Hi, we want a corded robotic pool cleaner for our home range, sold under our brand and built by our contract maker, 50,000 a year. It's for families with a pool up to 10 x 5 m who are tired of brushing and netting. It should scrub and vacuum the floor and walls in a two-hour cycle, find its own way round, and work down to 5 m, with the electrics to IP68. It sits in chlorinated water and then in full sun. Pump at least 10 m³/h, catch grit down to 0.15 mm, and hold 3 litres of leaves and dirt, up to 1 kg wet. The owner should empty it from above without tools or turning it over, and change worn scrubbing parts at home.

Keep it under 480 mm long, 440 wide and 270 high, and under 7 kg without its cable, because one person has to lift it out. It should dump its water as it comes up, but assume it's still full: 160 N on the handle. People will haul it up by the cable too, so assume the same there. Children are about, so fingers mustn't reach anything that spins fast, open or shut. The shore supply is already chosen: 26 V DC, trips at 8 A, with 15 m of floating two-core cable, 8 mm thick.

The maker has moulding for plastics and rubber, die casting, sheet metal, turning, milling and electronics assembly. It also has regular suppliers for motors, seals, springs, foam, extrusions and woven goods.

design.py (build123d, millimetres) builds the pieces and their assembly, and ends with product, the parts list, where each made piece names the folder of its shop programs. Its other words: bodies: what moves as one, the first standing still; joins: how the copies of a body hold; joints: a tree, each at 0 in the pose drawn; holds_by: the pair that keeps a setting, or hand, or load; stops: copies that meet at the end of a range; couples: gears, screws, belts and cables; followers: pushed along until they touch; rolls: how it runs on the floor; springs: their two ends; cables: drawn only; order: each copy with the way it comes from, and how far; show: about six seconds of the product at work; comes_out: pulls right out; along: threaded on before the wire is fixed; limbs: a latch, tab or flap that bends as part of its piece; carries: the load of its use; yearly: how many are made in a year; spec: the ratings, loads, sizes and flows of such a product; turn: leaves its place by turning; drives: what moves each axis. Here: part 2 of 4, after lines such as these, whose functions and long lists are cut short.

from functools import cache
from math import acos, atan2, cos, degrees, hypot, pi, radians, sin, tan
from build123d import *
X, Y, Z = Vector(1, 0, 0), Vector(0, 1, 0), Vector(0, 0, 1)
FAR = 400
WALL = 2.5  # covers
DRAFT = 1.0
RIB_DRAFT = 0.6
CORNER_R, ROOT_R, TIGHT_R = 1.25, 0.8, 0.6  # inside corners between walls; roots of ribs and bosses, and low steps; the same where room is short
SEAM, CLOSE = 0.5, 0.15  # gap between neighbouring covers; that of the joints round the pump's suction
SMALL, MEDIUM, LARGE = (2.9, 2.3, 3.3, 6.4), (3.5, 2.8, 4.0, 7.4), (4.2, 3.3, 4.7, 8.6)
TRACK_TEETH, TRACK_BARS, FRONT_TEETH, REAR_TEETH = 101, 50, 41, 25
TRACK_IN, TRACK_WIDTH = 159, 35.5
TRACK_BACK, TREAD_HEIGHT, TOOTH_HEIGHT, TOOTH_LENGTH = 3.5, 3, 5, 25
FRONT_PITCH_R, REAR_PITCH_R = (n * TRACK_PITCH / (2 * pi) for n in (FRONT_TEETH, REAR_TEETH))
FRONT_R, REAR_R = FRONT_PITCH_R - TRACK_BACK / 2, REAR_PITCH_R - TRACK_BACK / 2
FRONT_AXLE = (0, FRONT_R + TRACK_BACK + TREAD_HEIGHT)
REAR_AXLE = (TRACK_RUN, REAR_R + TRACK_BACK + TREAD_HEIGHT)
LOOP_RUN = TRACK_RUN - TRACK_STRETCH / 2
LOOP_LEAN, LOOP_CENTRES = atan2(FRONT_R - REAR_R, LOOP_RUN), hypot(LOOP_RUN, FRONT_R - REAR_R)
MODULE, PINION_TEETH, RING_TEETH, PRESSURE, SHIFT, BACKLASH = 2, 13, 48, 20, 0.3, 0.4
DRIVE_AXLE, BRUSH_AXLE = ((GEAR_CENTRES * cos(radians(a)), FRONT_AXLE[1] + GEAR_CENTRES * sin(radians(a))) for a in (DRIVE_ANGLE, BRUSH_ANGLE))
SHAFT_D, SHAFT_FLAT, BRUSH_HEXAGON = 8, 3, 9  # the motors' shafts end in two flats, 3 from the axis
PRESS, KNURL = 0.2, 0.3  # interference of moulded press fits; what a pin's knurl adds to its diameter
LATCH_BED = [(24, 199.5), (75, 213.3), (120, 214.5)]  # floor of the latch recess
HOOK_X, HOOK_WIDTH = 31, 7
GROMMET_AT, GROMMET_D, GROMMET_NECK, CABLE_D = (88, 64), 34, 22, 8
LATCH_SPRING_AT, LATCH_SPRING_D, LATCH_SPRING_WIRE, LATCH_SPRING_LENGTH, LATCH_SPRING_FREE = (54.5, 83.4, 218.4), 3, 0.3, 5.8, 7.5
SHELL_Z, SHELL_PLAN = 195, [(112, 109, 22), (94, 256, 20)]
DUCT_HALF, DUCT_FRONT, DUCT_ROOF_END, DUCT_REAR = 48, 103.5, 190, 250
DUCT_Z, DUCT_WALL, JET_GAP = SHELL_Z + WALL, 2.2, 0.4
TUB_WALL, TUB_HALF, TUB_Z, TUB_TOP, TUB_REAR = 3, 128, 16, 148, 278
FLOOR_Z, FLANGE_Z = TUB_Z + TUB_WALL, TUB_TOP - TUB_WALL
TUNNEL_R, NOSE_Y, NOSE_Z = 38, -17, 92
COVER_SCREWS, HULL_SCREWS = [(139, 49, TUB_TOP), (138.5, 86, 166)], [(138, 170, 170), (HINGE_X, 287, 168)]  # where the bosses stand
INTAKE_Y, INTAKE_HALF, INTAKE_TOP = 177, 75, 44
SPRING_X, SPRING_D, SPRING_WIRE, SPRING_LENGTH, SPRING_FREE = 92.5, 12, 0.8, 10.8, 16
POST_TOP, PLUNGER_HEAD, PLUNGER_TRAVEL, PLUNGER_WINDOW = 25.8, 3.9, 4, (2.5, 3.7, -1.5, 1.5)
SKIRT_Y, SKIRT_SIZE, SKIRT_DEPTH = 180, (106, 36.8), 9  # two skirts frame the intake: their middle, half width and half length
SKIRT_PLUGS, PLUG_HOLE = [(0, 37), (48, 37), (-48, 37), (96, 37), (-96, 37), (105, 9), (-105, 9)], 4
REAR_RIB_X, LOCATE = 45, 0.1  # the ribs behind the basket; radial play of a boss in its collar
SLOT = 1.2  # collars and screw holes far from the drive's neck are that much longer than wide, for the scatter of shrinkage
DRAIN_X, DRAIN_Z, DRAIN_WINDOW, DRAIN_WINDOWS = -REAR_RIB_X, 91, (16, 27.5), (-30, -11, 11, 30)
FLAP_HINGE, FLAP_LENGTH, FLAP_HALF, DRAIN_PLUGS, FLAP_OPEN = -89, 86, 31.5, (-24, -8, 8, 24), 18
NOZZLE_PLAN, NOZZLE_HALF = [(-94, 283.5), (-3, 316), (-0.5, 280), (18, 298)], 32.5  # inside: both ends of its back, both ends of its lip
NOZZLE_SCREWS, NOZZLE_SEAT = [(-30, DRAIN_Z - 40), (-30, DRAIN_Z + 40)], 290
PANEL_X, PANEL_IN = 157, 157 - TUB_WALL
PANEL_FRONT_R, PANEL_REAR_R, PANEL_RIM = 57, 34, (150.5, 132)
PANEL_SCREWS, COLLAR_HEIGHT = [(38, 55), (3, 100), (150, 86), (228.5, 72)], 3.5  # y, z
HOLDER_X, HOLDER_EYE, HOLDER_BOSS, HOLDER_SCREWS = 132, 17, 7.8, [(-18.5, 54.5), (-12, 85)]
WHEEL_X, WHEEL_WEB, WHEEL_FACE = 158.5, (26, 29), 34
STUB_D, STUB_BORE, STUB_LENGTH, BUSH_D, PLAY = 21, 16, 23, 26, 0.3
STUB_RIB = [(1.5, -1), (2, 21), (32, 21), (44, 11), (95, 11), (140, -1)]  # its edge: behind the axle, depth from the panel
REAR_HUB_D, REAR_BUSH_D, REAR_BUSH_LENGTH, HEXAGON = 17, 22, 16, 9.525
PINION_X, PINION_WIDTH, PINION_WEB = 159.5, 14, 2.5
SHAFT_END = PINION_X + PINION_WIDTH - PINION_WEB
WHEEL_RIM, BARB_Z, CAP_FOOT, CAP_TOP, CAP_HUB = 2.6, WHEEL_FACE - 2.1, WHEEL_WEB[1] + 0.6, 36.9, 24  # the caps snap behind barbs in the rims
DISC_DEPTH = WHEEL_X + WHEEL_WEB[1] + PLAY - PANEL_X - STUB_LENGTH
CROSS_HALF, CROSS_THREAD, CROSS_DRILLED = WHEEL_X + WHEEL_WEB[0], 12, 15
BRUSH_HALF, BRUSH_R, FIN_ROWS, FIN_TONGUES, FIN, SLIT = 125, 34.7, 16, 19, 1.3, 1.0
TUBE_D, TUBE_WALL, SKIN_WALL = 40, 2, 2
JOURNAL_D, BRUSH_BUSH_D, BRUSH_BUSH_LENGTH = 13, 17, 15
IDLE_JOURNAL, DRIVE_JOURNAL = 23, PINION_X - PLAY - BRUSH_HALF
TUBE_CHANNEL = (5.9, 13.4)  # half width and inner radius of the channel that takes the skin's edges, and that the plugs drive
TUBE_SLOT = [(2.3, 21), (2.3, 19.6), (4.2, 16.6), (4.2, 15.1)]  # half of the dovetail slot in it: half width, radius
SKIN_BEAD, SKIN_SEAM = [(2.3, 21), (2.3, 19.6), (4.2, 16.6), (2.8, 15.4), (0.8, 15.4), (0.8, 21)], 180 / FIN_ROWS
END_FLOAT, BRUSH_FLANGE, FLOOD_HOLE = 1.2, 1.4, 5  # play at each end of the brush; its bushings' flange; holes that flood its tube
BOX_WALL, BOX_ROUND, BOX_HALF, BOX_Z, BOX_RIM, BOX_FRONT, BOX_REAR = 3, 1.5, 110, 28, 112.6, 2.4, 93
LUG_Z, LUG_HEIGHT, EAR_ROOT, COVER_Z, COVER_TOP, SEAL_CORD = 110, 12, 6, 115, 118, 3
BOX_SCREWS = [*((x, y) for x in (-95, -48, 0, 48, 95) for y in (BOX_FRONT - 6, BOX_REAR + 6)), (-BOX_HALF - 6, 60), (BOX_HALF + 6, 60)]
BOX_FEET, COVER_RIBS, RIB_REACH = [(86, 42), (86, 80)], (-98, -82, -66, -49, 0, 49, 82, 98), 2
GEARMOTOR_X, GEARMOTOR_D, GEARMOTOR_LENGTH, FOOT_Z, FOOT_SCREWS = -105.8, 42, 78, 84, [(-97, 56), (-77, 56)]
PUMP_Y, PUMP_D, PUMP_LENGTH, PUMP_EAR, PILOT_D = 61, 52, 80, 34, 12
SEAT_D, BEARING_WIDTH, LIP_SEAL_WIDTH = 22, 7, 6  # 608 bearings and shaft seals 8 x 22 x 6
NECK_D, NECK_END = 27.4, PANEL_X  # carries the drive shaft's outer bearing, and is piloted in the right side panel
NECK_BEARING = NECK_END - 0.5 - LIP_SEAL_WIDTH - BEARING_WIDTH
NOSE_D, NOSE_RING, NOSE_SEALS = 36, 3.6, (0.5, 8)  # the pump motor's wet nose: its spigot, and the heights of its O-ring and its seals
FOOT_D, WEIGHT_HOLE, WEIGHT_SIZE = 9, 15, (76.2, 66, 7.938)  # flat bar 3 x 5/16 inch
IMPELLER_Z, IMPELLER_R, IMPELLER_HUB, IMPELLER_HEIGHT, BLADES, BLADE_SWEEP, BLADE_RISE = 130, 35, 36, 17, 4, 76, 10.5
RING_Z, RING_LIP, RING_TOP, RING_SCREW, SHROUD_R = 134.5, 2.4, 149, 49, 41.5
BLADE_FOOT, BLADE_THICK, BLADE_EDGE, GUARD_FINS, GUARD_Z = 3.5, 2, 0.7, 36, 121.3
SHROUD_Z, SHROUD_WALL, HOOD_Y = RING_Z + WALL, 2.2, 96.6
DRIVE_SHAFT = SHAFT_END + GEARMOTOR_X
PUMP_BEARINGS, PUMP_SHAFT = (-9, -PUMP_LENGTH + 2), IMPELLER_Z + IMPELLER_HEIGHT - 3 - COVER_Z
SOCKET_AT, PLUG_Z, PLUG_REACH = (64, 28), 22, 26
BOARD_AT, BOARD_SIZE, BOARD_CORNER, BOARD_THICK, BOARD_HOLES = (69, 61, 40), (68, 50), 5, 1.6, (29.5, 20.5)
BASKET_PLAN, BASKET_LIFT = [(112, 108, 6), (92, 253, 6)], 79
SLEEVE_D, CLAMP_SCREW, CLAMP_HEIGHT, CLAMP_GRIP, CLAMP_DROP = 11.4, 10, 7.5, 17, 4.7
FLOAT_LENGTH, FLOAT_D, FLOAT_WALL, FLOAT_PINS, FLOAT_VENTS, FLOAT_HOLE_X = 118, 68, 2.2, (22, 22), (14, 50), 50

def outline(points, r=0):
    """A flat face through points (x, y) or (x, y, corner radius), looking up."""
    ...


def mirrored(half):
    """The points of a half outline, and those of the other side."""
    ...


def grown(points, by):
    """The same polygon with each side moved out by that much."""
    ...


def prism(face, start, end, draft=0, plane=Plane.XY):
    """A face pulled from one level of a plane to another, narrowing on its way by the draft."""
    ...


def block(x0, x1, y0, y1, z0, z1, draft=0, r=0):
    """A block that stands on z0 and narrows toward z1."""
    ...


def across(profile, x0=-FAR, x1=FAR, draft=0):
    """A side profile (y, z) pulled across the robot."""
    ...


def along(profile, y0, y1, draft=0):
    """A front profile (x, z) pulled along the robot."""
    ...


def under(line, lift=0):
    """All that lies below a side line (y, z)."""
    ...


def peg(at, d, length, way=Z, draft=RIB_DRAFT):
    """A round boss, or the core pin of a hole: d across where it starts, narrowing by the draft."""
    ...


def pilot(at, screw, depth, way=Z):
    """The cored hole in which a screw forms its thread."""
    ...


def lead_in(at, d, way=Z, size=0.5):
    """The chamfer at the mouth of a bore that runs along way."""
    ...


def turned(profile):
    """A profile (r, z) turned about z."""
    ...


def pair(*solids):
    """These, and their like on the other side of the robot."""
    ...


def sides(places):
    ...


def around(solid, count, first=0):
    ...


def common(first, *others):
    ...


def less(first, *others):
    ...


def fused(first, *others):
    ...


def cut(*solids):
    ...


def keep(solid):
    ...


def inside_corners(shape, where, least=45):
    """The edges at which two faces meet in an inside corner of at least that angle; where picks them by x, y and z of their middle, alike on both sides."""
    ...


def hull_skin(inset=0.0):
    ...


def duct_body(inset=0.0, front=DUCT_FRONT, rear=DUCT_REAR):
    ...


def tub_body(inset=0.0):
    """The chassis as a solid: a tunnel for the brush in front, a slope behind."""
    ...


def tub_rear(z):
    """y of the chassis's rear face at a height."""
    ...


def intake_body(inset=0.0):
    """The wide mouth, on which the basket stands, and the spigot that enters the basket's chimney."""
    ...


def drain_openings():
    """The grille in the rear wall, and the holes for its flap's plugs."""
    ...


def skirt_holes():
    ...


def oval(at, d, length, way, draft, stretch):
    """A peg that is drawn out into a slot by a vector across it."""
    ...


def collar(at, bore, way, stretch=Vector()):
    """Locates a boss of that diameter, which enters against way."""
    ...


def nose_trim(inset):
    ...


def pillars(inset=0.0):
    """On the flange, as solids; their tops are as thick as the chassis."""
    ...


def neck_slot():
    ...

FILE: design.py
def make_chassis():
    with BuildPart() as tub:
        add(tub_body())
        # The skirts of hull and front cover close on the flange and the nose
        flange = prism(outline(mirrored([(160, -30), (160, 23.7), (145.7, 23.7), (145.7, 43.4), (175, 43.4), (175, 330)])), FLANGE_Z, TUB_TOP)
        add(common(flange, hull_skin(WALL + CLOSE)))
        cut(tub_body(TUB_WALL))
        # Ribs under the nose and on the rear sides
        add([block(x - 1, x + 1, NOSE_Y - 11, NOSE_Y + 1.5, NOSE_Z + 1, 73.5, RIB_DRAFT) for x in range(-112, 113, 7)])
        cut(nose_trim(WALL + CLOSE))
        rib = prism(outline([(TUB_HALF + 0.2, -1.25), (TUB_HALF + 7, -1.1), (TUB_HALF + 7, 1.1), (TUB_HALF + 0.2, 1.25)]), FLANGE_Z + 1, 96, RIB_DRAFT)
        add(pair(*[rib.moved(Location((0, y))) for y in range(190, 247, 7)]))
        add(intake_body())
        cut(intake_body(TUB_WALL))
        cut(*drain_openings(), neck_slot())
        add([peg((x, TUB_REAR - 0.5, z), MEDIUM[3], NOZZLE_SEAT - TUB_REAR + 0.5, Y) for x, z in NOZZLE_SCREWS])
        cut(*[pilot((x, NOZZLE_SEAT, z), MEDIUM, 11.3, -Y) for x, z in NOZZLE_SCREWS])
        # Ribs that guide the basket
        for y, x in ((106, 104.5), (128, 109.8), (232, 95.4)):
            add(pair(common(block(x, TUB_HALF + 6, y - 1.75, y + 1.75, FLOOR_Z - 1, 140, 0.51), tub_body(1))))
        add(pair(common(block(REAR_RIB_X - 1.8, REAR_RIB_X + 1.8, BASKET_PLAN[1][1] + 0.5, TUB_REAR + 6, FLOOR_Z, 140, 0.51), tub_body(1))))
        # Hollow posts for the basket's springs
        add(pair(peg((SPRING_X, INTAKE_Y, FLOOR_Z - 0.1), SPRING_D - 2 * SPRING_WIRE - 0.3, POST_TOP - FLOOR_Z + 0.1)))
        cut(*pair(peg((SPRING_X, INTAKE_Y, TUB_Z), 7.5, POST_TOP - 2 - TUB_Z),
                  block(SPRING_X - 2.7, SPRING_X + 2.7, INTAKE_Y - 1.7, INTAKE_Y + 1.7, TUB_Z, POST_TOP)))
        # Bosses for the side panels, and sockets for the motor unit's feet
        add(pair(*[peg((PANEL_IN, y, z), LARGE[3], PANEL_IN - TUB_HALF, -X, -RIB_DRAFT) for y, z in PANEL_SCREWS]))
        cut(*pair(*[pilot((PANEL_IN, y, z), LARGE, 24, -X) for y, z in PANEL_SCREWS]))
        feet = [(Vector(x, y, FLOOR_Z), X * (SLOT if x > 0 else 0)) for x, y in sides(BOX_FEET)]
        add([collar(foot, FOOT_D, Z, stretch) for foot, stretch in feet])
        # Hollow pillars on the flange carry hull and front cover
        add(pillars())
        cut(*pillars(2.2), *[peg((x, y, z + 1), LARGE[2], 5, -Z, 0) for x, y, z in sides(COVER_SCREWS + HULL_SCREWS)])
        cut(*[oval(foot + Z, LARGE[2], 5, -Z, 0, stretch) for foot, stretch in feet])
        cut(*[peg((x, y, TUB_Z - 1), PLUG_HOLE, 5, draft=0) for x, y in skirt_holes()])
    return tub.part


def make_slot_cover():
    """Shuts the slot above the motor unit's neck against the pump's suction; z = 0 lies on the chassis's side."""
    half, high = NECK_D / 2 + 0.7, FLANGE_Z - DRIVE_AXLE[1] - 0.05
    with BuildPart() as cover:
        shelf = along([(-half - 3, 0), (-half - 3, -15.4), (-4.6, -21.2), (-4.4, -15.4), (half + 3, -15.4), (half + 3, 0)], 0, high)
        add([block(-half - 2.6, half + 2.6, 0, high, 0, -1.6, DRAFT), common(shelf, block(-half - 2.4, half + 2.4, high - 1.8, high - 0.1, -1, -22, RIB_DRAFT))])
        for by, start, end, draft in ((0, -0.5, TUB_WALL + 0.1, 0), (0.6, TUB_WALL + 0.1, TUB_WALL + 1.8, 30)):
            add(prism(outline(mirrored([(half + by, 8), (half + by + 0.5, high - 0.1)])), start, end, draft))
        cut(peg((0, 0, -2), NECK_D + 0.8, 8, draft=0), block(3 - half, half - 3, half + 3, high - 3, 0, 6, -DRAFT, 2))
    return cover.part


def make_trim_weight():
    """Lies under the motor box, round its left feet. It offsets the cable's float, and keeps 6 N on the tracks under water, over half of it in front."""
    with BuildPart() as weight:
        Box(*WEIGHT_SIZE, align=(Align.CENTER, Align.CENTER, Align.MIN))
        with GridLocations(1, BOX_FEET[1][1] - BOX_FEET[0][1], 1, 2):
            Hole(WEIGHT_HOLE / 2)
    return weight.part


def behind_tub():
    return across([(tub_rear(0), 0), (tub_rear(200), 200), (FAR, 200), (FAR, 0)])


def nozzle_cups(inset=0.0):
    """They sit on the chassis's bosses."""
    return [peg((x, NOZZLE_SEAT + WALL - inset, z), MEDIUM[3] + 2 * WALL - 2 * inset, 20, -Y, -DRAFT) for x, z in NOZZLE_SCREWS]


def nozzle_band(half, draft=RIB_DRAFT):
    """The room within that height of the nozzle's middle, narrowing rearward."""
    return along(mirrored([(150, DRAIN_Z - half), (150, DRAIN_Z + half)]), TUB_REAR - 4, 330, draft)


def make_steering_nozzle():
    """A hood over the drain, whose back and lip aim the jet past the left track."""
    (heel, tip, root, end), base = NOZZLE_PLAN, TUB_REAR - 3
    outside = [(heel[0] - WALL, base), (heel[0] - WALL + 0.11, heel[1] + 1.8, 3), (tip[0] - 0.1, tip[1] + WALL), (end[0] + 1.7, end[1] - 1.7), (root[0] - 1.6, base)]
    hood = [(heel[0] - 0.2, base), heel, tip, root, (root[0] + 0.4, base)]
    mouth = [root, (2 * end[0] - root[0], 2 * end[1] - root[1]), (tip[0] - 0.7, tip[1] + 10), tip]
    with BuildPart() as nozzle:
        add([common(prism(outline(outside), 0, 200), nozzle_band(NOZZLE_HALF + WALL + 0.2)), *nozzle_cups()])
        cut(common(prism(outline(hood), 0, 200), nozzle_band(NOZZLE_HALF)), *nozzle_cups(WALL))
        cut(common(prism(outline(mouth), 0, 200), nozzle_band(NOZZLE_HALF, -RIB_DRAFT)))
        cut(*[peg((x, NOZZLE_SEAT - 1, z), MEDIUM[2], 5, Y, 0) for x, z in NOZZLE_SCREWS])
        keep(behind_tub())
    return nozzle.part


def round_both(a, b, ra, rb):
    """The outline that wraps two circles."""
    a, b = Vector(*a), Vector(*b)
    way, lean = (b - a).normalized(), degrees(acos((ra - rb) / (b - a).length))
    up, down = way.rotate(Axis.Z, lean), way.rotate(Axis.Z, -lean)
    return Face(Wire([Edge.make_line(a + down * ra, b + down * rb), Edge.make_three_point_arc(b + down * rb, b + way * rb, b + up * rb),
                      Edge.make_line(b + up * rb, a + up * ra), Edge.make_three_point_arc(a + up * ra, a - way * ra, a + down * ra)]))


def panel_bulge(inset=0.0):
    """The wedge that covers the track's teeth between the wheels."""
    wedge = along([(PANEL_X - 1 - inset, 15 + inset), (180 - inset, 15.5 + inset), (180 - inset, 21 - inset / 2), (PANEL_X - 1 - inset, 52 - inset / 3)], 60, 285)
    return common(wedge, across([(66 + inset, 0), (276 - inset, 0), (276 - inset, 70), (66 + inset, 70)], PANEL_X - 6, 185, 6))


def side_panel(driven):
    with BuildPart() as panel:
        add(prism(round_both(FRONT_AXLE, REAR_AXLE, PANEL_FRONT_R, PANEL_REAR_R), PANEL_X, PANEL_RIM[1], DRAFT, Plane.YZ))
        cut(prism(round_both(FRONT_AXLE, REAR_AXLE, PANEL_FRONT_R - TUB_WALL, PANEL_REAR_R - TUB_WALL), PANEL_IN, 120, -RIB_DRAFT, Plane.YZ))
        cut(prism(outline([(100, -80), (PANEL_RIM[0], -80), (PANEL_RIM[0], 48), (PANEL_RIM[1] - 1, 70), (100, 70)]), 0, 140))
        # A driver passes the rim on its way to the screws of hull and front cover
        cut(*[across([(y - 4.5, -5), (y + 4.5, -5), (y + 4.5, 150), (y - 4.5, 150)], x + 4.5, 125, -DRAFT) for x, y, _ in (COVER_SCREWS[1], HULL_SCREWS[0])])
        add(panel_bulge())
        cut(panel_bulge(TUB_WALL))
        # Stub for the front wheel, with the lug that keys its bushing
        y, z = FRONT_AXLE
        add(peg((PANEL_X - 0.5, y, z), STUB_D, STUB_LENGTH + 0.5, X))
        add(across([(y - 2, z + 9), (y + 2, z + 9), (y + 2, z + 13), (y - 2, z + 13)], PANEL_X - 1, PANEL_X + 1.1))
        cut(less(peg((PANEL_IN - 1, y, z), STUB_BORE, STUB_LENGTH + 1, X), peg((PANEL_X + STUB_LENGTH, y, z), LARGE[3] + 0.4, 15, -X)))
        cut(pilot((PANEL_X + STUB_LENGTH, y, z), LARGE, 16, -X))
        # Seat for the rear bushing
        add(peg((PANEL_X - 1, *REAR_AXLE), REAR_BUSH_D + 5.6, REAR_BUSH_LENGTH - 1, -X))
        cut(peg((PANEL_X + 0.01, *REAR_AXLE), REAR_BUSH_D, REAR_BUSH_LENGTH + 1, -X), lead_in((PANEL_X, *REAR_AXLE), REAR_BUSH_D, -X))
        # The stub's rear half runs on inward, and gives the track's pull to a rib, which steps down where the driver passes
        y, z = FRONT_AXLE
        root, reach = (PANEL_IN + 1, y, z), PANEL_IN - TUB_HALF
        rib = fused(peg(root, STUB_D + 0.4, reach, -X), across([(y, z - 1.1), (150, z - 1.1), (150, z + 1.1), (y, z + 1.1)], PANEL_IN + 1, TUB_HALF, RIB_DRAFT))
        edge = prism(outline([(PANEL_IN - depth, y + back) for back, depth in STUB_RIB]), z - STUB_D, z + STUB_D)
        add(less(common(rib, edge), peg(root, STUB_BORE + 0.4, reach, -X, -RIB_DRAFT)))
        # Collars locate the chassis's bosses and the holder's
        for screws, boss in ((PANEL_SCREWS, LARGE[3]), (HOLDER_SCREWS, HOLDER_BOSS)):
            seats = [(Vector(PANEL_IN, y, z), Y * (SLOT if y > BOX_REAR else 0)) for y, z in screws]
            add([collar(seat, boss, -X, stretch) for seat, stretch in seats])
            cut(*[oval(seat - X, LARGE[2], 5, X, 0, stretch) for seat, stretch in seats])
        if driven:
            add(collar(Vector(PANEL_IN, *DRIVE_AXLE), NECK_D + 0.1, -X))
            cut(peg((PANEL_X + 0.01, *DRIVE_AXLE), NECK_D + 0.05 + 2 * LOCATE, TUB_WALL + 0.2, -X, -RIB_DRAFT), peg((PANEL_IN - 1, *BRUSH_AXLE), JOURNAL_D + 2, 5, X, 0))
    return panel.part


def make_side_panel_left():
    return side_panel(False)


def make_side_panel_right():
    with BuildPart() as panel:
        add(side_panel(True).mirror(Plane.YZ))
    return panel.part


def holder_body(inset=0.0):
    """An arm from the brush's end up to its upper screw."""
    arm = prism(round_both(BRUSH_AXLE, HOLDER_SCREWS[1], HOLDER_EYE - inset, 10.5 - inset), PANEL_IN + inset / 10, HOLDER_X + inset, 4, Plane.YZ)
    return arm.fillet(2.8 - inset, arm.faces().sort_by(Axis.X)[0].edges())


def holder_bore():
    return peg((HOLDER_X - 0.01, *BRUSH_AXLE), BRUSH_BUSH_D, BRUSH_BUSH_LENGTH + 0.02, X)


def make_brush_holder_left():
    with BuildPart() as holder:
        add(holder_body())
        cut(holder_body(2.2))
        add(peg((HOLDER_X + 1, *BRUSH_AXLE), BRUSH_BUSH_D + 4, BRUSH_BUSH_LENGTH - 1, X))
        cut(holder_bore(), lead_in((HOLDER_X, *BRUSH_AXLE), BRUSH_BUSH_D, X))
        add([peg((PANEL_IN, y, z), HOLDER_BOSS, PANEL_IN - HOLDER_X - 1, -X, -RIB_DRAFT) for y, z in HOLDER_SCREWS])
        cut(*[pilot((PANEL_IN, y, z), LARGE, PANEL_IN - HOLDER_X - 2, -X) for y, z in HOLDER_SCREWS])
    return holder.part


def make_brush_holder_right():
    with BuildPart() as holder:
        add(make_brush_holder_left().mirror(Plane.YZ))
    return holder.part


def barbed_plug(grip):
    """A rubber plug that is pulled through a hole in a wall of that thickness."""
    r = PLUG_HOLE / 2
    return turned([(0, -0.5), (r - 0.05, -0.5), (r - 0.05, grip + 0.05), (r + 0.5, grip + 0.05), (r + 0.5, grip + 0.6), (r - 1, grip + 4), (0, grip + 4)])


def make_intake_skirt():
    """Half of a frame of soft tongues round the intake; its ends make the water sweep the lane."""
    half, reach = SKIRT_SIZE
    with BuildPart() as skirt:
        add([block(-half - 3, half + 3, reach - 5, reach + 5, 0, -2), *pair(block(half - 5, half + 3, 0.2, reach, 0, -2))])
        add([block(-half, half, reach - 0.7, reach + 0.7, -1, -SKIRT_DEPTH, DRAFT), *pair(block(half - 1.4, half, 0.3, reach - 2, -1, -SKIRT_DEPTH, DRAFT))])
        with Locations((0, reach, -2 - SKIRT_DEPTH / 2)), GridLocations(half / 4, 1, 7, 1):
            Box(1.5, 4, SKIRT_DEPTH, mode=Mode.SUBTRACT)
        with Locations(SKIRT_PLUGS):
            add(barbed_plug(TUB_WALL))
    return skirt.part


def make_drain_flap():
    """Suction holds it shut; the reversed pump, or the water in a lifted robot, pushes it open. z = 0 lies on the chassis, plugs up."""
    with BuildPart() as flap:
        add(block(-4.5, FLAP_LENGTH, -FLAP_HALF, FLAP_HALF, 0, -1.5, 0, 3))
        with Locations([(0, y) for y in DRAIN_PLUGS]):
            add(barbed_plug(TUB_WALL))
    return flap.part


def coil(d, wire, length):
    """The room that a coil spring takes."""
    with BuildPart() as spring:
        with BuildSketch():
            Circle(d / 2)
            Circle(d / 2 - wire, mode=Mode.SUBTRACT)
        extrude(amount=length)
    return spring.part


def make_basket_spring():
    return coil(SPRING_D, SPRING_WIRE, SPRING_LENGTH)


def make_latch_spring():
    return coil(LATCH_SPRING_D, LATCH_SPRING_WIRE, LATCH_SPRING_LENGTH)


def make_plunger():
    """Caps a spring and snaps into its post; z = 0 lies on the spring."""
    catch = -PLUNGER_TRAVEL - 2
    with BuildPart() as plunger:
        Cylinder(SPRING_D / 2 + 0.3, PLUNGER_HEAD, align=(Align.CENTER, Align.CENTER, Align.MIN))
        leg = along([(1.2, 0.5), (1.4, catch - 2.5), (2.3, catch - 2.5), (2.5, catch - 2), (2.5, 0.5)], -1.5, 1.5)
        barb = along([(2.3, catch), (2.5, catch - 2), (3.15, catch - 0.5), (3.15, catch)], -1, 1)
        add(pair(leg, barb))
        cut(*pair(block(*PLUNGER_WINDOW, 0, PLUNGER_HEAD)))
    return plunger.part


# ---------------------------------------------------------------- tracks, wheels and brush

def on_track(share):
    """The place on the track's inner face at a share of the way round the middle of its back; local y looks outward."""
    arc = FRONT_PITCH_R * (pi / 2 + LOOP_LEAN)
    half = arc + LOOP_RUN + REAR_PITCH_R * (pi / 2 - LOOP_LEAN)
    side, s = (1, 2 * half * share) if share <= 0.5 else (-1, 2 * half * (1 - share))
    if s < arc:
        angle, x, r, run = pi - s / FRONT_PITCH_R, 0, FRONT_R, 0
    elif s < arc + LOOP_RUN:
        angle, x, r, run = pi / 2 - LOOP_LEAN, 0, FRONT_R, s - arc
    else:
        angle, x, r, run = (half - s) / REAR_PITCH_R, LOOP_CENTRES, REAR_R, 0
    return Location((x + r * cos(angle) + run * sin(angle), side * (r * sin(angle) - run * cos(angle))), side * degrees(angle) - 90)


def track_loop(out):
    return round_both((0, 0), (LOOP_CENTRES, 0), FRONT_R + out, REAR_R + out)


def make_track():
    top = TRACK_BACK + TREAD_HEIGHT
    with BuildPart() as track:
        extrude(track_loop(TRACK_BACK), TRACK_WIDTH, Z)
        fillet(edges().group_by(Axis.Z)[-1], 2.2)
        extrude(track_loop(0), TRACK_WIDTH, Z, mode=Mode.SUBTRACT)
        bar = prism(outline([(-3, TRACK_BACK - 0.6), (3, TRACK_BACK - 0.6), (1.4, top, 1.2), (-1.4, top, 1.2)]), 0, TRACK_WIDTH)
        bar = common(bar, across([(0, -0.5), (top - 2.6, -0.5), (top + 0.1, 3, 4), (top + 0.1, TRACK_WIDTH - 4, 6), (TRACK_BACK - 1, TRACK_WIDTH - 0.4),
                                  (0, TRACK_WIDTH - 0.4)], -5, 5))
        tooth = prism(outline([(-1.8, 0.5), (-1.2, -TOOTH_HEIGHT), (1.2, -TOOTH_HEIGHT), (1.8, 0.5)]), 0, TOOTH_LENGTH)
        with Locations([on_track(k / TRACK_BARS) for k in range(TRACK_BARS)]):
            add(bar)
        with Locations([on_track(k / TRACK_TEETH) for k in range(TRACK_TEETH)]):
            add(tooth)
    return track.part


def polar(r, angle):
    return Vector(r * cos(angle), r * sin(angle))


def involute(teeth, root, tip, backlash):
    """Outline of a spur gear with a tooth on +x, or of the room inside an internal gear."""
    pitch, pressure = MODULE * teeth / 2, radians(PRESSURE)
    base = pitch * cos(pressure)
    thick = MODULE * (pi / 2 + 2 * SHIFT * tan(pressure)) - backlash

    def half(r):
        roll = acos(min(base / r, 1))
        return thick / (2 * pitch) + tan(pressure) - pressure - tan(roll) + roll

    start, step, edges = max(root, base), 2 * pi / teeth, []
    radii = (start, (start + tip) / 2, tip)
    for a in (k * step for k in range(teeth)):
        for side in (1, -1):
            edges.append(Edge.make_three_point_arc(*(polar(r, a + side * half(r)) for r in radii)))
            if root < start:
                edges.append(Edge.make_line(polar(root, a + side * half(start)), polar(start, a + side * half(start))))
        edges.append(Edge.make_line(polar(tip, a - half(tip)), polar(tip, a + half(tip))))
        edges.append(Edge.make_line(polar(root, a + half(start)), polar(root, a + step - half(start))))
    face = Face(Wire.combine(edges)[0])
    return face if face.normal_at().Z > 0 else -face


def sprocket(teeth, r):
    """Outline of a wheel whose ribs stand between the track's teeth."""
    root, points = r - TOOTH_HEIGHT - 1, []
    for a in (k * 2 * pi / teeth for k in range(teeth)):
        points += [tuple(polar(radius, a + width / radius))[:2] for radius, width in ((root, -1.5), (r, -1.5), (r, 1.5), (root, 1.5))]
    return outline(points)


def barb_windows(teeth, r):
    """Between the ribs the core reaches through the web, and forms the underside of each barb."""
    seat = r - WHEEL_RIM
    return around(block(seat - 2, seat + 0.2, -2, 2, WHEEL_WEB[0] - 0.01, BARB_Z, DRAFT), teeth, 180 / teeth)


def wheel_blank(teeth, r):
    """Sprocket, web and rim, with the barbs that hold the cap and a notch for the blade that lifts it."""
    (low, high), seat = WHEEL_WEB, r - WHEEL_RIM
    barb = [(seat + 0.5, BARB_Z), (seat - 0.6, BARB_Z), (seat - 0.6, WHEEL_FACE - 0.9), (seat - 0.1, WHEEL_FACE - 0.1), (seat + 0.5, WHEEL_FACE - 0.1)]
    with BuildPart() as wheel:
        with BuildSketch(Plane.XZ):
            Polygon((0, low), (r, low), (r - 0.1, WHEEL_FACE), (seat + 0.1, WHEEL_FACE), (seat, high), (0, high), align=None)
        revolve(axis=Axis.Z)
        add(prism(sprocket(teeth, r - 0.05), low, 0, RIB_DRAFT))
        cut(*barb_windows(teeth, r), block(seat - 1, r + 1, -2, 2, WHEEL_FACE - 0.8, WHEEL_FACE + 1, -3))
        add(around(along(barb, -1.7, 1.7), teeth, 180 / teeth))
    return wheel.part


def make_front_wheel():
    low, high = WHEEL_WEB
    with BuildPart() as wheel:
        add(wheel_blank(FRONT_TEETH, FRONT_R))
        cut(prism(involute(RING_TEETH, 46.8, 51.1, -BACKLASH / 2), 0, low, RIB_DRAFT))
        add(peg((0, 0, low), BUSH_D + 6.4, low, -Z))
        add(around(block(14.5, 47.4, -1.1, 1.1, low + 0.1, 20.5, DRAFT), 4, 3.75))
        cut(peg((0, 0, -0.01), BUSH_D + PLAY, high + 1), lead_in((0, 0, 0), BUSH_D + PLAY))
        with BuildSketch(Plane.XY.offset(low)):
            with PolarLocations(32, 4, 48.75):
                Trapezoid(34, 19, 62, rotation=90)
            fillet(vertices(), 4)
        extrude(amount=high - low, mode=Mode.SUBTRACT)
    return wheel.part

def make_rear_wheel():
    low, inner = WHEEL_WEB[0], PANEL_X - REAR_BUSH_LENGTH - WHEEL_X
    with BuildPart() as wheel:
        add(wheel_blank(REAR_TEETH, REAR_R))
        cut(peg((0, 0, 0), 2 * (REAR_R - TOOTH_HEIGHT - 3.7), low))
        add(less(peg((0, 0, low), 30, low, -Z), peg((0, 0, 0), 25.6, low)))
        add(peg((0, 0, low), REAR_HUB_D + 0.5, low - inner, -Z))
        fillet(inside_corners(wheel.part, lambda x, y, z: abs(z - low) < 0.1 and hypot(x, y) < REAR_R - TOOTH_HEIGHT - 2), CORNER_R)
        # The hexagon drives on its flats; its corners are relieved with a radius
        reliefs = around(peg((HEXAGON / 2 + 0.2, 0, low), 2 * ROOT_R, low - inner + 1, -Z, -0.5), 6)
        cut(prism(hexagon(HEXAGON + 0.06), low, inner - 1, -0.5), *reliefs, lead_in((0, 0, inner), HEXAGON + 1, size=1))
        Cylinder(2.7, 80, mode=Mode.SUBTRACT)
    return wheel.part


def hexagon(across_flats):
    return outline([tuple(polar(across_flats / 2 / cos(pi / 6), k * pi / 3))[:2] for k in range(6)])


def cap(wheel_r, middle):
    """A cap whose skirt snaps behind the wheel's barbs; middle is its profile from the rim's top, by the axis, to the skirt."""
    r, seat, face, low = wheel_r - 0.2, wheel_r - WHEEL_RIM, WHEEL_FACE + 0.1, CAP_FOOT
    return turned([(seat - 2.3, low), (seat - 0.7, low), (seat - 0.24, low + 1), (seat - 0.24, low + 2.2), (seat - 0.65, low + 2.3), (seat - 0.65, face, ROOT_R),
                   (r, face), (r - 0.05, CAP_TOP - 0.9), (r - 1, CAP_TOP), *middle])


def make_front_cap():
    top, inside = CAP_TOP, CAP_TOP - WALL
    with BuildPart() as piece:
        add(cap(FRONT_R, [(FRONT_R - 4.2, top), (FRONT_R - 4.8, top - 0.4), (0, top - 0.2), (0, inside), (FRONT_R - WHEEL_RIM - 2.4, inside, CORNER_R)]))
        cut(peg((0, 0, top), 6, 0.8, -Z, 40))
    return piece.part


def make_rear_cap():
    """Dished round a raised hub with two rings; the rim has a notch."""
    top, dish = CAP_TOP - 0.2, CAP_TOP - 2.2
    with BuildPart() as piece:
        add(cap(REAR_R, [(REAR_R - 3.6, CAP_TOP), (REAR_R - 5.6, dish), (CAP_HUB + 0.6, dish), (CAP_HUB, top), (0, top), (0, top - 2.3), (CAP_HUB - 1.8, top - 2.3),
                         (CAP_HUB - 1.2, dish - 2.3), (REAR_R - WHEEL_RIM - 2.35, dish - 2.3, CORNER_R)]))
        cut(*[turned([(r - 0.6, top), (r - 0.4, top - 0.5), (r + 0.4, top - 0.5), (r + 0.6, top)]) for r in (7, 20)])
        cut(block(-REAR_R, 7 - REAR_R, -1, 1, CAP_TOP - 1, CAP_TOP + 1, -3))
    return piece.part


def bushing(bore, d, length, flange_d, flange):
    """A flanged plain bearing, from its flange on z = 0; both faces carry draft."""
    with BuildPart() as bush:
        add([peg((0, 0, 0), d, length), peg((0, 0, 0), flange_d, flange, -Z, 0)])
        cut(peg((0, 0, -flange), bore, length + flange + 1), lead_in((0, 0, -flange), bore))
    return bush.part


def make_front_bushing():
    with BuildPart() as bush:
        add(bushing(STUB_D + 0.1, BUSH_D, WHEEL_WEB[1] + 0.6, 33, 1.2))
        cut(block(9, 13.4, -2.15, 2.15, -2, 0))
    return bush.part


def make_rear_bushing():
    """The wheel keeps its flange on the side panel."""
    return bushing(REAR_HUB_D + PLAY + PRESS / 2, REAR_BUSH_D + PRESS, REAR_BUSH_LENGTH, 31, 1)


def make_brush_bushing():
    """The brush keeps its flange on the holder."""
    return bushing(JOURNAL_D + PLAY + PRESS / 2, BRUSH_BUSH_D + PRESS, BRUSH_BUSH_LENGTH, 21, BRUSH_FLANGE)


def make_wheel_disc():
    """Keeps the front wheel on its bushing."""
    with BuildPart() as disc:
        with BuildSketch(Plane.XZ):
            Polygon((LARGE[2] / 2, 0), (9.9, 0), (10.1, DISC_DEPTH), (16.5, DISC_DEPTH), (16.5, DISC_DEPTH + 2.5), (7.8, DISC_DEPTH + 2.5), (7.5, 2.5),
                    (LARGE[2] / 2, 2.5), align=None)
        revolve(axis=Axis.Z)
    return disc.part


def make_cross_shaft():
    """3/8 inch hexagon bar, tapped M5 at both ends."""
    with BuildPart() as shaft:
        extrude(hexagon(HEXAGON), CROSS_HALF, Z, both=True)
        hole = turned([(0, CROSS_HALF), (2.5, CROSS_HALF), (2.5, CROSS_HALF - CROSS_THREAD), (2.1, CROSS_HALF - CROSS_THREAD),
                       (2.1, CROSS_HALF - CROSS_DRILLED), (0, CROSS_HALF - CROSS_DRILLED - 2.1 / tan(radians(59)))])
        cut(hole, hole.mirror(Plane.XY))
    return shaft.part


def two_flats(by=0.0):
    r, flat = SHAFT_D / 2 + by, SHAFT_FLAT + by
    y = (r * r - flat * flat) ** 0.5
    return Face(Wire([Edge.make_line((flat, -y), (flat, y)), Edge.make_three_point_arc((flat, y), (0, r), (-flat, y)),
                      Edge.make_line((-flat, y), (-flat, -y)), Edge.make_three_point_arc((-flat, -y), (0, -r), (flat, -y))]))


def pinion(socket, mouth):
    """Its screw draws it onto the end of the shaft."""
    with BuildPart() as gear:
        add(prism(involute(PINION_TEETH, 11.1, 15.4, BACKLASH / 2), 0, PINION_WIDTH, RIB_DRAFT))
        cut(prism(socket, PINION_WIDTH - PINION_WEB, -1, -0.5), lead_in((0, 0, 0), mouth))
        cut(less(peg((0, 0, 0), 18.2, PINION_WIDTH - 3, Z, DRAFT), peg((0, 0, -1), 14, PINION_WIDTH, Z, -DRAFT)))
        Cylinder(2.15, 40, mode=Mode.SUBTRACT)
    return gear.part


def make_pinion():
    return pinion(two_flats(0.03), SHAFT_D + 0.3)


def make_brush_gear():
    return pinion(hexagon(BRUSH_HEXAGON + 0.06), BRUSH_HEXAGON + 1)


def make_brush_skin():
    """A mat that wraps the tube; a bead along each edge snaps into the tube's slot, so that it is changed in place. It is moulded round."""
    root, pitch = TUBE_D / 2 + SKIN_WALL, (2 * BRUSH_HALF + SLIT) / FIN_TONGUES
    comb = [(root - 1, BRUSH_HALF), (root - 1, -BRUSH_HALF)]
    for z in (k * pitch - BRUSH_HALF for k in range(FIN_TONGUES)):
        comb += [(root + 2.5, z), (BRUSH_R, z), (BRUSH_R, z + pitch - SLIT), (root + 2.5, z + pitch - SLIT)]
    with BuildPart() as mat:
        with BuildSketch():
            Circle(root)
            Circle(0.98 * TUBE_D / 2, mode=Mode.SUBTRACT)
            with Locations(Rot(0, 0, SKIN_SEAM)):
                add([outline([(r, side * half) for half, r in SKIN_BEAD]) for side in (1, -1)])
                Rectangle(2 * root, 2 * SKIN_BEAD[-1][0], align=(Align.MIN, Align.CENTER), mode=Mode.SUBTRACT)
        extrude(amount=BRUSH_HALF, both=True)
        add(around(along(comb[:2] + comb[3:-1], -FIN / 2, FIN / 2), FIN_ROWS))
    return mat.part


def make_brush_tube():
    with BuildPart() as tube:
        with BuildSketch():
            Circle(TUBE_D / 2)
            Circle(TUBE_D / 2 - TUBE_WALL, mode=Mode.SUBTRACT)
            with Locations((TUBE_CHANNEL[1], 0)):
                Rectangle(5.2, 2 * TUBE_CHANNEL[0], align=(Align.MIN, Align.CENTER))
            add(outline([(r, half) for half, r in mirrored(TUBE_SLOT)]), mode=Mode.SUBTRACT)
        extrude(amount=BRUSH_HALF, both=True)
    return tube.part


def brush_plug(journal):
    r, shoulder = TUBE_D / 2 - TUBE_WALL, HOLDER_X - BRUSH_FLANGE - END_FLOAT - BRUSH_HALF
    with BuildPart() as plug:
        with BuildSketch(Plane.XZ):
            Polygon((0, 0), (23, 0), (22.8, 4), (21.6, 5.2), (20.4, 5.2), (20.2, 2.5), (9.2, 2.5), (9, shoulder), (0, shoulder), align=None)
        revolve(axis=Axis.Z)
        add(peg((0, 0, shoulder), JOURNAL_D, journal - shoulder))
        # The skirt is slit by the keyway, and springs into the tube
        add(turned([(r - 2.5, 0), (r + 0.2, 0), (r, -16.5), (r - 0.6, -18), (r - 2.3, -18)]))
        cut(block(0, 20, -TUBE_CHANNEL[0] - 0.1, TUBE_CHANNEL[0] + 0.1, 0, -19, -RIB_DRAFT))
        cut(peg((0, 0, 0), 8, journal - 3), *around(peg((r - 2.7 - FLOOD_HOLE / 2, 0, 2.5), FLOOD_HOLE, 2.5, -Z), 5, 36))
    return plug.part


def make_brush_idle_plug():
    return brush_plug(IDLE_JOURNAL)


def make_brush_drive_plug():
    end = SHAFT_END - BRUSH_HALF
    with BuildPart() as plug:
        add(brush_plug(DRIVE_JOURNAL))
        add(prism(hexagon(BRUSH_HEXAGON + 0.2), DRIVE_JOURNAL, end, 0.5))
        cut(pilot((0, 0, end), MEDIUM, 12, -Z))
    return plug.part


# ---------------------------------------------------------------- motor unit and pump

def box_plan(by=0.0):
    return outline(grown(mirrored([(BOX_HALF, BOX_FRONT, 10), (BOX_HALF, BOX_REAR, 10)]), by))


def box_body(inset=0.0):
    """The sealed box as a solid; its lower front keeps clear of the brush's tunnel."""
    profile = [(-20, 130), (-20, 91.3), (29.6, 55.3, BOX_ROUND), (30.3, BOX_Z, 2 * BOX_WALL), (120, BOX_Z), (120, 130)]
    solid = common(prism(box_plan(-inset), BOX_RIM + inset / 10, 20, 0.7), across(grown(profile, -inset)))
    return solid.fillet(BOX_WALL + BOX_ROUND - inset, solid.faces().sort_by(Axis.Z)[0].edges().sort_by(Axis.Y)[-1:])


def lug_plan(x, y, tip, root):
    """Reaches from a screw beside the rim to the wall, with those radii at its ends."""
    wall = (max(-BOX_HALF + 1, min(BOX_HALF - 1, x)), max(BOX_FRONT + 1, min(BOX_REAR - 1, y)))
    return round_both((x, y), wall, tip, root)


def box_lugs():
    """A screw boss at each place round the rim, tied to the wall by an ear and a web under it."""
    return [fused(peg((x, y, LUG_Z), MEDIUM[3], LUG_HEIGHT, -Z), prism(lug_plan(x, y, 3.5, EAR_ROOT), LUG_Z, LUG_Z - BOX_WALL, RIB_DRAFT),
                  prism(lug_plan(x, y, 1.3, 1.2), LUG_Z, LUG_Z - LUG_HEIGHT, RIB_DRAFT)) for x, y in BOX_SCREWS]


def board_holes():
    return [(BOARD_AT[0] + i * BOARD_HOLES[0], BOARD_AT[1] + j * BOARD_HOLES[1]) for i in (1, -1) for j in (1, -1)]


def neck_room():
    """The shaft seal is pressed in after the bearing, and keeps it on its shoulder however tight the seat is moulded; behind them the neck is open to the gearmotor's pilot."""
    mouth = Vector(-NECK_END, *DRIVE_AXLE)
    return [peg(mouth, SEAT_D - 0.08, NECK_END - NECK_BEARING, X, 0), lead_in(mouth, SEAT_D, X), peg(mouth, SEAT_D - 2, NECK_END - BOX_HALF, X, 0.5),
            peg(mouth, PILOT_D + 0.1, NECK_END - BOX_HALF + 5, X, 0)]


def make_motor_box():
    floor = BOX_Z + BOX_WALL
    with BuildPart() as box:
        add(box_body())
        add(box_lugs())
        add(peg((-NECK_END, *DRIVE_AXLE), NECK_D, NECK_END - BOX_HALF + 2, X, -0.5))
        cut(box_body(BOX_WALL))
        cut(*[pilot((x, y, LUG_Z), MEDIUM, 13, -Z) for x, y in BOX_SCREWS])
        cut(*neck_room())
        fillet(inside_corners(box.part, lambda x, y, z: abs(x - BOX_HALF) < 1 and hypot(y - DRIVE_AXLE[0], z - DRIVE_AXLE[1]) < NECK_D), CORNER_R)
        # Feet, with blind holes, and ribs that hold the trim weight down
        add([s for x, y in sides(BOX_FEET) for s in (peg((x, y, FLOOR_Z), FOOT_D, BOX_Z + 1 - FLOOR_Z, Z, -RIB_DRAFT), peg((x, y, floor - 1), LARGE[3], 3))])
        (x, front), (_, rear) = BOX_FEET
        add([block(x + by - 1, x + by + 1, front - 5, rear + 5, BOX_Z + 1, FLOOR_Z + WEIGHT_SIZE[2], DRAFT) for by in (-28, 16)])
        cut(*[pilot((x, y, FLOOR_Z), LARGE, 11.7) for x, y in sides(BOX_FEET)])
        # Hollow posts under the gearmotor's foot, and bosses under the board
        add([peg((x, y, floor - 1), 11, FOOT_Z - floor + 1) for x, y in FOOT_SCREWS])
        cut(*[s for x, y in FOOT_SCREWS for s in (peg((x, y, BOX_Z), 6, FOOT_Z - BOX_Z - 13.5), pilot((x, y, FOOT_Z), LARGE, 10.5, -Z))])
        add([peg((x, y, floor - 1), SMALL[3], BOARD_AT[2] - floor + 1) for x, y in board_holes()])
        fillet(inside_corners(box.part, lambda x, y, z: abs(z - floor) < 0.1 or abs(z - BOX_Z) < 0.1), ROOT_R)
        cut(*[pilot((x, y, BOARD_AT[2]), SMALL, 8.8, -Z) for x, y in board_holes()])
    return box.part


def make_box_cover():
    with BuildPart() as cover:
        add(prism(box_plan(2.4), LUG_Z + 0.5, COVER_TOP, DRAFT))
        # Ears, which widen toward the skirt, carry the seal's force to the screws
        add([less(prism(lug_plan(x, y, MEDIUM[3] / 2, EAR_ROOT), LUG_Z, COVER_TOP, DRAFT), prism(box_plan(0.6), 100, COVER_Z)) for x, y in BOX_SCREWS])
        cut(prism(box_plan(-BOX_WALL - 2.4), 100, COVER_Z, DRAFT))
        # Groove for the O-ring, which the box's rim presses in
        cut(less(prism(box_plan(0.4), COVER_Z, 100, -DRAFT), prism(box_plan(-BOX_WALL - 0.4), COVER_Z, 100, DRAFT)))
        # Ribs against the water's pressure; they bridge the groove
        add([block(x - 1.1, x + 1.1, BOX_FRONT - RIB_REACH, BOX_REAR + RIB_REACH, COVER_TOP - 0.1, COVER_TOP + 7, 2) for x in COVER_RIBS])
        # Bore for the pump motor's nose and its O-ring
        add(peg((0, PUMP_Y, COVER_TOP - 0.1), NOSE_D + 6, 4.1, Z, DRAFT))
        cut(peg((0, PUMP_Y, COVER_Z), NOSE_D + 0.1, 11, draft=0), lead_in((0, PUMP_Y, COVER_Z), NOSE_D + 0.1, size=0.8))
        add(pair(peg((PUMP_EAR, PUMP_Y, COVER_TOP - 0.1), MEDIUM[3] + 0.6, 10.4), peg((RING_SCREW, PUMP_Y, COVER_TOP - 0.1), MEDIUM[3], RING_Z - COVER_TOP + 0.1)))
        cut(*pair(pilot((PUMP_EAR, PUMP_Y, COVER_Z), MEDIUM, 11), pilot((RING_SCREW, PUMP_Y, RING_Z), MEDIUM, RING_Z - COVER_TOP - 0.5, -Z)))
        cut(peg((*SOCKET_AT, COVER_Z - 1), 16.3, 5, draft=0), *[peg((x, y, LUG_Z - 1), MEDIUM[2] + 0.1, 10) for x, y in BOX_SCREWS])
    return cover.part


def make_box_seal():
    """An O-ring as it lies in the cover's groove."""
    path = box_plan(-BOX_WALL / 2).outer_wire().moved(Location((0, 0, COVER_Z - 1.2)))
    with BuildPart() as seal:
        with BuildSketch(Plane(path @ 0, z_dir=path % 0)):
            Circle(SEAL_CORD / 2)
        sweep(path=path)
    return seal.part


def revolved(*profile):
    with BuildPart() as piece:
        with BuildSketch(Plane.XZ):
            Polygon(*profile, align=None)
        revolve(axis=Axis.Z)
    return piece.part


def make_shaft_seal():
    """Its case stands on z = 0; the lips look up, toward the water."""
    r, w = SEAT_D / 2 + 0.1, LIP_SEAL_WIDTH
    return revolved((3.85, 0.5), (9.4, 0.5), (9.6, 0), (r, 0), (r, w), (r - 1.6, w), (r - 1.6, 2.2), (5.4, 2.2), (5.6, w - 0.6), (4.4, w - 0.6), (3.8, w - 1.6), (4.5, 2.4))


def make_nose_seal():
    with BuildPart() as ring:
        Torus(NOSE_D / 2 - 0.8, 1)
    return ring.part


def shaft_end(z):
    """What is cut from a motor's shaft at its end: two flats, and an M4 hole."""
    return [*pair(block(SHAFT_FLAT, 6, -5, 5, z - 13, z + 1)), peg((0, 0, z), 4, 10, -Z, 0)]


def make_pump_motor():
    """Can, magnets and brush end; z = 0 is the mounting face."""
    r, low = PUMP_D / 2, -PUMP_LENGTH
    with BuildPart() as motor:
        add(revolved((r, -9), (r, low + 2), (r - 2, low), (0, low), (0, low + 1), (9, low + 1), (9, low + 2), (11, low + 2), (11, low + 9),
                     (r - 2, low + 9), (r - 2, -56), (18.5, -56), (18.5, -14), (r - 2, -14), (r - 2, -9)))
        add([block(r - 2, r + 5, y - 2.4, y + 2.4, -52.4, -51.6) for y in (-6, 6)])
    return motor.part


def make_pump_end_shield():
    """Its nose passes the box's cover and gives the motor's heat to the water; it holds two seals with grease between them."""
    r, spigot, seat, top = PUMP_D / 2, NOSE_D / 2, SEAT_D / 2, NOSE_SEALS[1] + LIP_SEAL_WIDTH + 0.3
    groove = [(spigot, NOSE_RING + 1.35), (spigot - 1.6, NOSE_RING + 1.35), (spigot - 1.6, NOSE_RING - 1.35), (spigot, NOSE_RING - 1.35)]
    with BuildPart() as shield:
        add(revolved((4.4, NOSE_SEALS[0]), (seat, NOSE_SEALS[0]), (seat, top), (seat + 2, top), (seat + 3.5, 8.5), (spigot - 0.8, 7.3), (spigot, 6.5), *groove, (spigot, 0),
                     (r, 0), (r, -9), (seat, -9), (seat, -2), (9, -2), (9, -1.4), (4.4, -1.4)))
        with BuildSketch():
            SlotCenterToCenter(2 * PUMP_EAR, 11)
            Circle(r - 1, mode=Mode.SUBTRACT)
            with GridLocations(2 * PUMP_EAR, 1, 2, 1):
                Circle(MEDIUM[2] / 2, mode=Mode.SUBTRACT)
        extrude(amount=-3)
    return shield.part


def make_pump_rotor():
    with BuildPart() as rotor:
        add(revolved((0, PUMP_BEARINGS[1]), (4, PUMP_BEARINGS[1]), (4, -71), (5.5, -71), (5.5, -69), (9, -69), (9, -60), (15, -59), (18, -54), (18, -16),
                     (14, -11), (5.5, -11), (5.5, -9), (4, -9),
                     (4, PUMP_SHAFT - 0.5), (3.5, PUMP_SHAFT), (0, PUMP_SHAFT)))
        cut(*shaft_end(PUMP_SHAFT))
    return rotor.part


def make_bearing_outer():
    return revolved((6.3, 0.3), (9.5, 0.3), (9.5, 0), (11, 0), (11, 7), (9.5, 7), (9.5, 6.7), (6.3, 6.7))


def make_bearing_inner():
    return revolved((4, 0), (6.25, 0), (6.25, 7), (4, 7))


def make_gearmotor():
    """Drawn where it sits: planetary gearbox with a foot, and the motor behind it."""
    (y, z), r = DRIVE_AXLE, GEARMOTOR_D / 2
    with BuildPart() as motor:
        with Locations(Plane((GEARMOTOR_X, y, z), z_dir=-X)):
            add(revolved((4.05, 3.5), (PILOT_D / 2, 3.5), (PILOT_D / 2, 0), (r - 3.5, 0), (r, -3.5), (r, -36), (r - 2, -36), (r - 2, 2 - GEARMOTOR_LENGTH),
                         (r - 4, -GEARMOTOR_LENGTH),
                         (0, -GEARMOTOR_LENGTH), (0, -18), (8.1, -18), (8.1, -12), (4.05, -12)))
        add(block(GEARMOTOR_X + 2, GEARMOTOR_X + 35, y + r - 3, FOOT_SCREWS[0][1] + 6, FOOT_Z, FOOT_Z + 4, 0, 2))
        cut(*[peg((x, y, FOOT_Z - 1), LARGE[2], 6, draft=0) for x, y in FOOT_SCREWS])
        add([block(-38.4, -37.6, y + dy - 2, y + dy + 2, z + 12, z + r + 1) for dy in (-8, 8)])
    return motor.part


def make_gearmotor_shaft():
    with BuildPart() as shaft:
        add(revolved((0, -17.9), (8, -17.9), (8, -12.1), (4, -12.1), (4, DRIVE_SHAFT - 0.5), (3.5, DRIVE_SHAFT), (0, DRIVE_SHAFT)))
        cut(*shaft_end(DRIVE_SHAFT))
    return shaft.part


def blade(low, high, inner, outer, overrun=0, taper=0):
    """A screw surface from the hub to the tip, between two heights above the blade's root; both faces curve in by taper toward its edges."""
    sections = []
    for k in range(7):
        angle = -overrun + k * (BLADE_SWEEP + 2 * overrun) / 6
        z, thin = BLADE_FOOT + BLADE_RISE * angle / BLADE_SWEEP, taper * (k / 3 - 1) ** 2
        bottom, top = z + low + thin, z + high - thin
        sections.append(Wire.make_polygon([(inner, 0, bottom), (outer, 0, bottom), (outer, 0, top), (inner, 0, top)]).rotate(Axis.Z, -angle))
    return Solid.make_loft(sections)


def blade_sector():
    """The room that a blade covers, with the leaning sides at which the mould parts."""
    corners = [tuple(polar(2 * IMPELLER_R, -radians(angle)))[:2] for angle in (0, BLADE_SWEEP)]
    return prism(outline(grown([(0, 0), *corners], 1.3)), -1, IMPELLER_HEIGHT, 4)


def make_impeller():
    r, top = IMPELLER_HUB / 2, IMPELLER_HEIGHT
    with BuildPart() as impeller:
        add(revolved((2.15, top), (r - 2, top), (r - 0.16, top - 1.5), (r, 0), (r - 2.1, 0), (r - 2.4, top - 3), (6.5, top - 3), (6.2, 2), (2.15, 2)))
        # The blades are lens-shaped, so that they cut the water cleanly in both senses
        add(around(blade(0, BLADE_THICK, r - 1, IMPELLER_R, taper=(BLADE_THICK - BLADE_EDGE) / 2), BLADES))
        # Under the blades the hub tapers the other way
        pad = common(peg((0, 0, 0), IMPELLER_HUB + 0.1, top, Z, -RIB_DRAFT), blade(-16, BLADE_THICK / 2 + 0.3, r - 1.2, r + 1, 10))
        add(around(common(pad, blade_sector()), BLADES))
        cut(prism(two_flats(0.03), top - 3, 0, -RIB_DRAFT), lead_in((0, 0, 2), SHAFT_D + 0.3))
    return impeller.part


def shroud_plan(by=0.0):
    """Round in front, and as wide as the lid's duct behind."""
    r = SHROUD_R + by
    return outline(mirrored([(r, PUMP_Y - r, r - 0.5), (r, PUMP_Y + 7 - by / 4), (DUCT_HALF + 1 + by, PUMP_Y + 21 - by / 4), (DUCT_HALF + 1 + by, PUMP_Y + r, 4 + by)]))


def pump_ears(z):
    return block(-RING_SCREW - 6, RING_SCREW + 6, PUMP_Y - 6, PUMP_Y + 6, z, z + WALL, 0, 5)


def make_impeller_ring():
    bore = IMPELLER_R + 1
    with BuildPart() as ring:
        add([prism(shroud_plan(), RING_Z, RING_Z + WALL), pump_ears(RING_Z)])
        add(peg((0, PUMP_Y, RING_Z + 1), 2 * (SHROUD_R - 2.6), RING_TOP - RING_Z - 1, Z, DRAFT))
        # Fins, 5 mm apart, hang from the bell mouth and keep a child's finger out
        add(peg((0, PUMP_Y, RING_Z + 1), 2 * SHROUD_R - 1, RING_LIP + 1, -Z, DRAFT))
        with Locations((0, PUMP_Y, RING_Z)):
            add(revolved((0, -RING_LIP), (bore + 2.2, -RING_LIP), (bore + 0.2, 1), (bore, 20), (0, 20)), mode=Mode.SUBTRACT)
            add(around(block(bore + 1.4, SHROUD_R - 0.1, -1, 1, 0.1, GUARD_Z - RING_Z, RIB_DRAFT), GUARD_FINS, 180 / GUARD_FINS))
        cut(*pair(peg((RING_SCREW, PUMP_Y, RING_Z - 1), MEDIUM[2], 5, draft=0)))
    return ring.part


def shroud_body(inset=0.0):
    """It fills the room under the deck; behind the latch's recess it swells to the section of the lid's duct."""
    roof = [(0, 100), (0, 136), (21, 151), (36.2, 161.8), (45.3, 175), (48.8, 192), (72, 199, 6), (81.5, 212.5), (83, 220.6, 4), (98, 224), (130, 224), (130, 100)]
    arch = mirrored([(52, 100), (52, 205), (37.4, 209.5), (37, 219, 5), (0, 225.4, 100)])
    hood = common(duct_body(inset, HOOD_Y + inset, 120), block(-60, 60, 80, 130, DUCT_Z + inset, 240))
    return common(prism(shroud_plan(-inset), SHROUD_Z - inset / 10, 230, RIB_DRAFT), fused(common(across(grown(roof, -inset)), along(grown(arch, -inset), 0, 130)), hood))


def shroud_mouth(end):
    bars = [block(x - 0.7, x + 0.7, 0, DUCT_FRONT - JET_GAP, DUCT_Z - 1, 230) for x in range(-30, 31, 12)]
    return less(common(duct_body(DUCT_WALL + 0.2, HOOD_Y + SHROUD_WALL + 0.1, end), block(-60, 60, 0, FAR, DUCT_Z, 240)), *bars)


def hook_cups(inset=0.0):
    """They close the latch's slots in the deck from below."""
    return pair(block(HOOK_X - 6.6 + inset, HOOK_X + 6.6 - inset, 50.6 + inset, 71.2 - inset, 215, 190, DRAFT if inset else -DRAFT))


def make_shroud():
    """Turns the jet rearward into the lid's duct."""
    with BuildPart() as shroud:
        add([shroud_body(), pump_ears(SHROUD_Z)])
        add([common(cup, under(LATCH_BED, -1.03 * WALL - CLOSE)) for cup in hook_cups()])
        # A plate round the mouth covers the front of the duct
        plate = mirrored([(DUCT_HALF + 1, SHELL_Z - 1), (DUCT_HALF + 0.4, 219.4, 6), (0, 227, 200)])
        add(common(along(plate, 90, DUCT_FRONT - JET_GAP), block(-60, 60, DUCT_FRONT - 3.6, 120, SHELL_Z - 2, 230, RIB_DRAFT)))
        cut(shroud_body(SHROUD_WALL), *[less(cup, shroud_body()) for cup in hook_cups(1.8)])
        cut(shroud_mouth(110), *pair(peg((RING_SCREW, PUMP_Y, SHROUD_Z - 1), MEDIUM[2], 5, draft=0)))
    return shroud.part


def make_board():
    with BuildPart() as board:
        with BuildSketch():
            RectangleRounded(*BOARD_SIZE, BOARD_CORNER)
            with GridLocations(2 * BOARD_HOLES[0], 2 * BOARD_HOLES[1], 2, 2):
                Circle(1.6, mode=Mode.SUBTRACT)
        extrude(amount=BOARD_THICK)
    return board.part


def make_desiccant():
    with BuildPart() as bag:
        Box(34, 20, 14, align=(Align.CENTER, Align.CENTER, Align.MIN))
        fillet(bag.edges(), 4)
    return bag.part


def make_cable_socket():
    """Panel socket with an M16 x 1 neck; z = 0 is the cover's top."""
    with BuildPart() as socket:
        add(revolved((0, -11), (8, -11), (8, 0), (8.2, 0), (8.2, 1.5), (10.9, 1.5), (10.9, 0), (12.5, 0), (12.5, 3.5), (9, 3.5), (9, 13), (6.5, 13), (6.5, 5),
                     (0, 5)))
        add([peg((x, 0, z), 2, 6, Z, 0) for x in (-3, 3) for z in (-16, 4)])
        add(block(-1, 1, 5.3, 7, 4, 13))
    return socket.part


def make_socket_seal():
    with BuildPart() as ring:
        Torus(9.5, 1)
    return ring.part


def make_socket_nut():
    with BuildPart() as nut:
        extrude(hexagon(19), 4, Z)
        Cylinder(8, 10, mode=Mode.SUBTRACT)
    return nut.part


def make_cable_plug():
    """Angled plug, moulded on the cable, with its M18 x 1 screw collar; it passes the grommet's hole in the deck."""
    with BuildPart() as plug:
        add(revolved((9, 4), (11, 4), (11, 15), (9, 16), (8.5, 27), (6.5, 29), (0, 29), (0, 5.5), (6.4, 5.5), (6.4, 13), (9, 13)))
        add(peg((0, 0, PLUG_Z), 13, PLUG_REACH, X, 2))
        cut(*[peg((x, 0, 5), 2, 5.5, Z, 0) for x in (-3, 3)], block(-1.1, 1.1, 5.2, 7, 4, 13))
    return plug.part


# ---------------------------------------------------------------- cable fittings

def make_grommet():
    """z = 0 is the deck's top; the clamp squeezes the sleeve below onto the cable."""
    r, neck, bore, lip, end = GROMMET_D / 2, GROMMET_NECK / 2, CABLE_D / 2, 0.1 - CLAMP_DROP, -CLAMP_DROP - CLAMP_GRIP - 0.8
    return revolved((bore, end), (SLEEVE_D / 2, end), (SLEEVE_D / 2, lip), (neck + 0.2, lip), (neck + 1.2, -3.2), (neck + 1.2, -WALL), (neck, -WALL), (neck, 0),
                    (r, 0), (r - 0.3, 1.3), (r - 3, 2.3), (bore + 2.5, 2.8), (bore, 1))


def clamp_half():
    """The halves are screwed onto the grommet's sleeve under the deck, and take the cable's pull; pockets beside the screws core them out."""
    end = CLAMP_GRIP / 2
    pockets = pair(*[block(6.8, 16, way * 3.8, way * (end - 1.8), CLAMP_HEIGHT + 0.1, 2.6, DRAFT) for way in (1, -1)])
    return less(block(-14.5, 14.5, -end, end, 0, CLAMP_HEIGHT, DRAFT, 1), peg((0, -CLAMP_GRIP, 0), SLEEVE_D - 0.6, 2 * CLAMP_GRIP, Y, 0), *pockets)


def make_cable_clamp():
    with BuildPart() as clamp:
        add(clamp_half())
        cut(*pair(pilot((CLAMP_SCREW, 0, 0), SMALL, CLAMP_HEIGHT + 1)))
    return clamp.part


def make_clamp_strap():
    with BuildPart() as strap:
        add(clamp_half())
        cut(*pair(peg((CLAMP_SCREW, 0, 0), SMALL[2], 8, Z, 0), peg((CLAMP_SCREW, 0, CLAMP_HEIGHT), 6.1, CLAMP_HEIGHT - 3, -Z)))
    return strap.part


def float_body(inset=0.0):
    """An egg about x, cut off at both ends."""
    a, b, end = FLOAT_LENGTH / 2 + 1.5 - inset, FLOAT_D / 2 - inset, FLOAT_LENGTH / 2 - inset
    reach = acos(end / a)
    points = [(a * cos(t), b * sin(t)) for t in (reach + (pi - 2 * reach) * k / 10 for k in range(11))]
    side = Wire([Edge.make_spline(points), *Wire.make_polygon([points[-1], (-end - 0.5, 0), (end + 0.5, 0), points[0]], close=False).edges()])
    return Solid.revolve(Face(side).rotate(Axis.X, -90), 360, Axis.X)
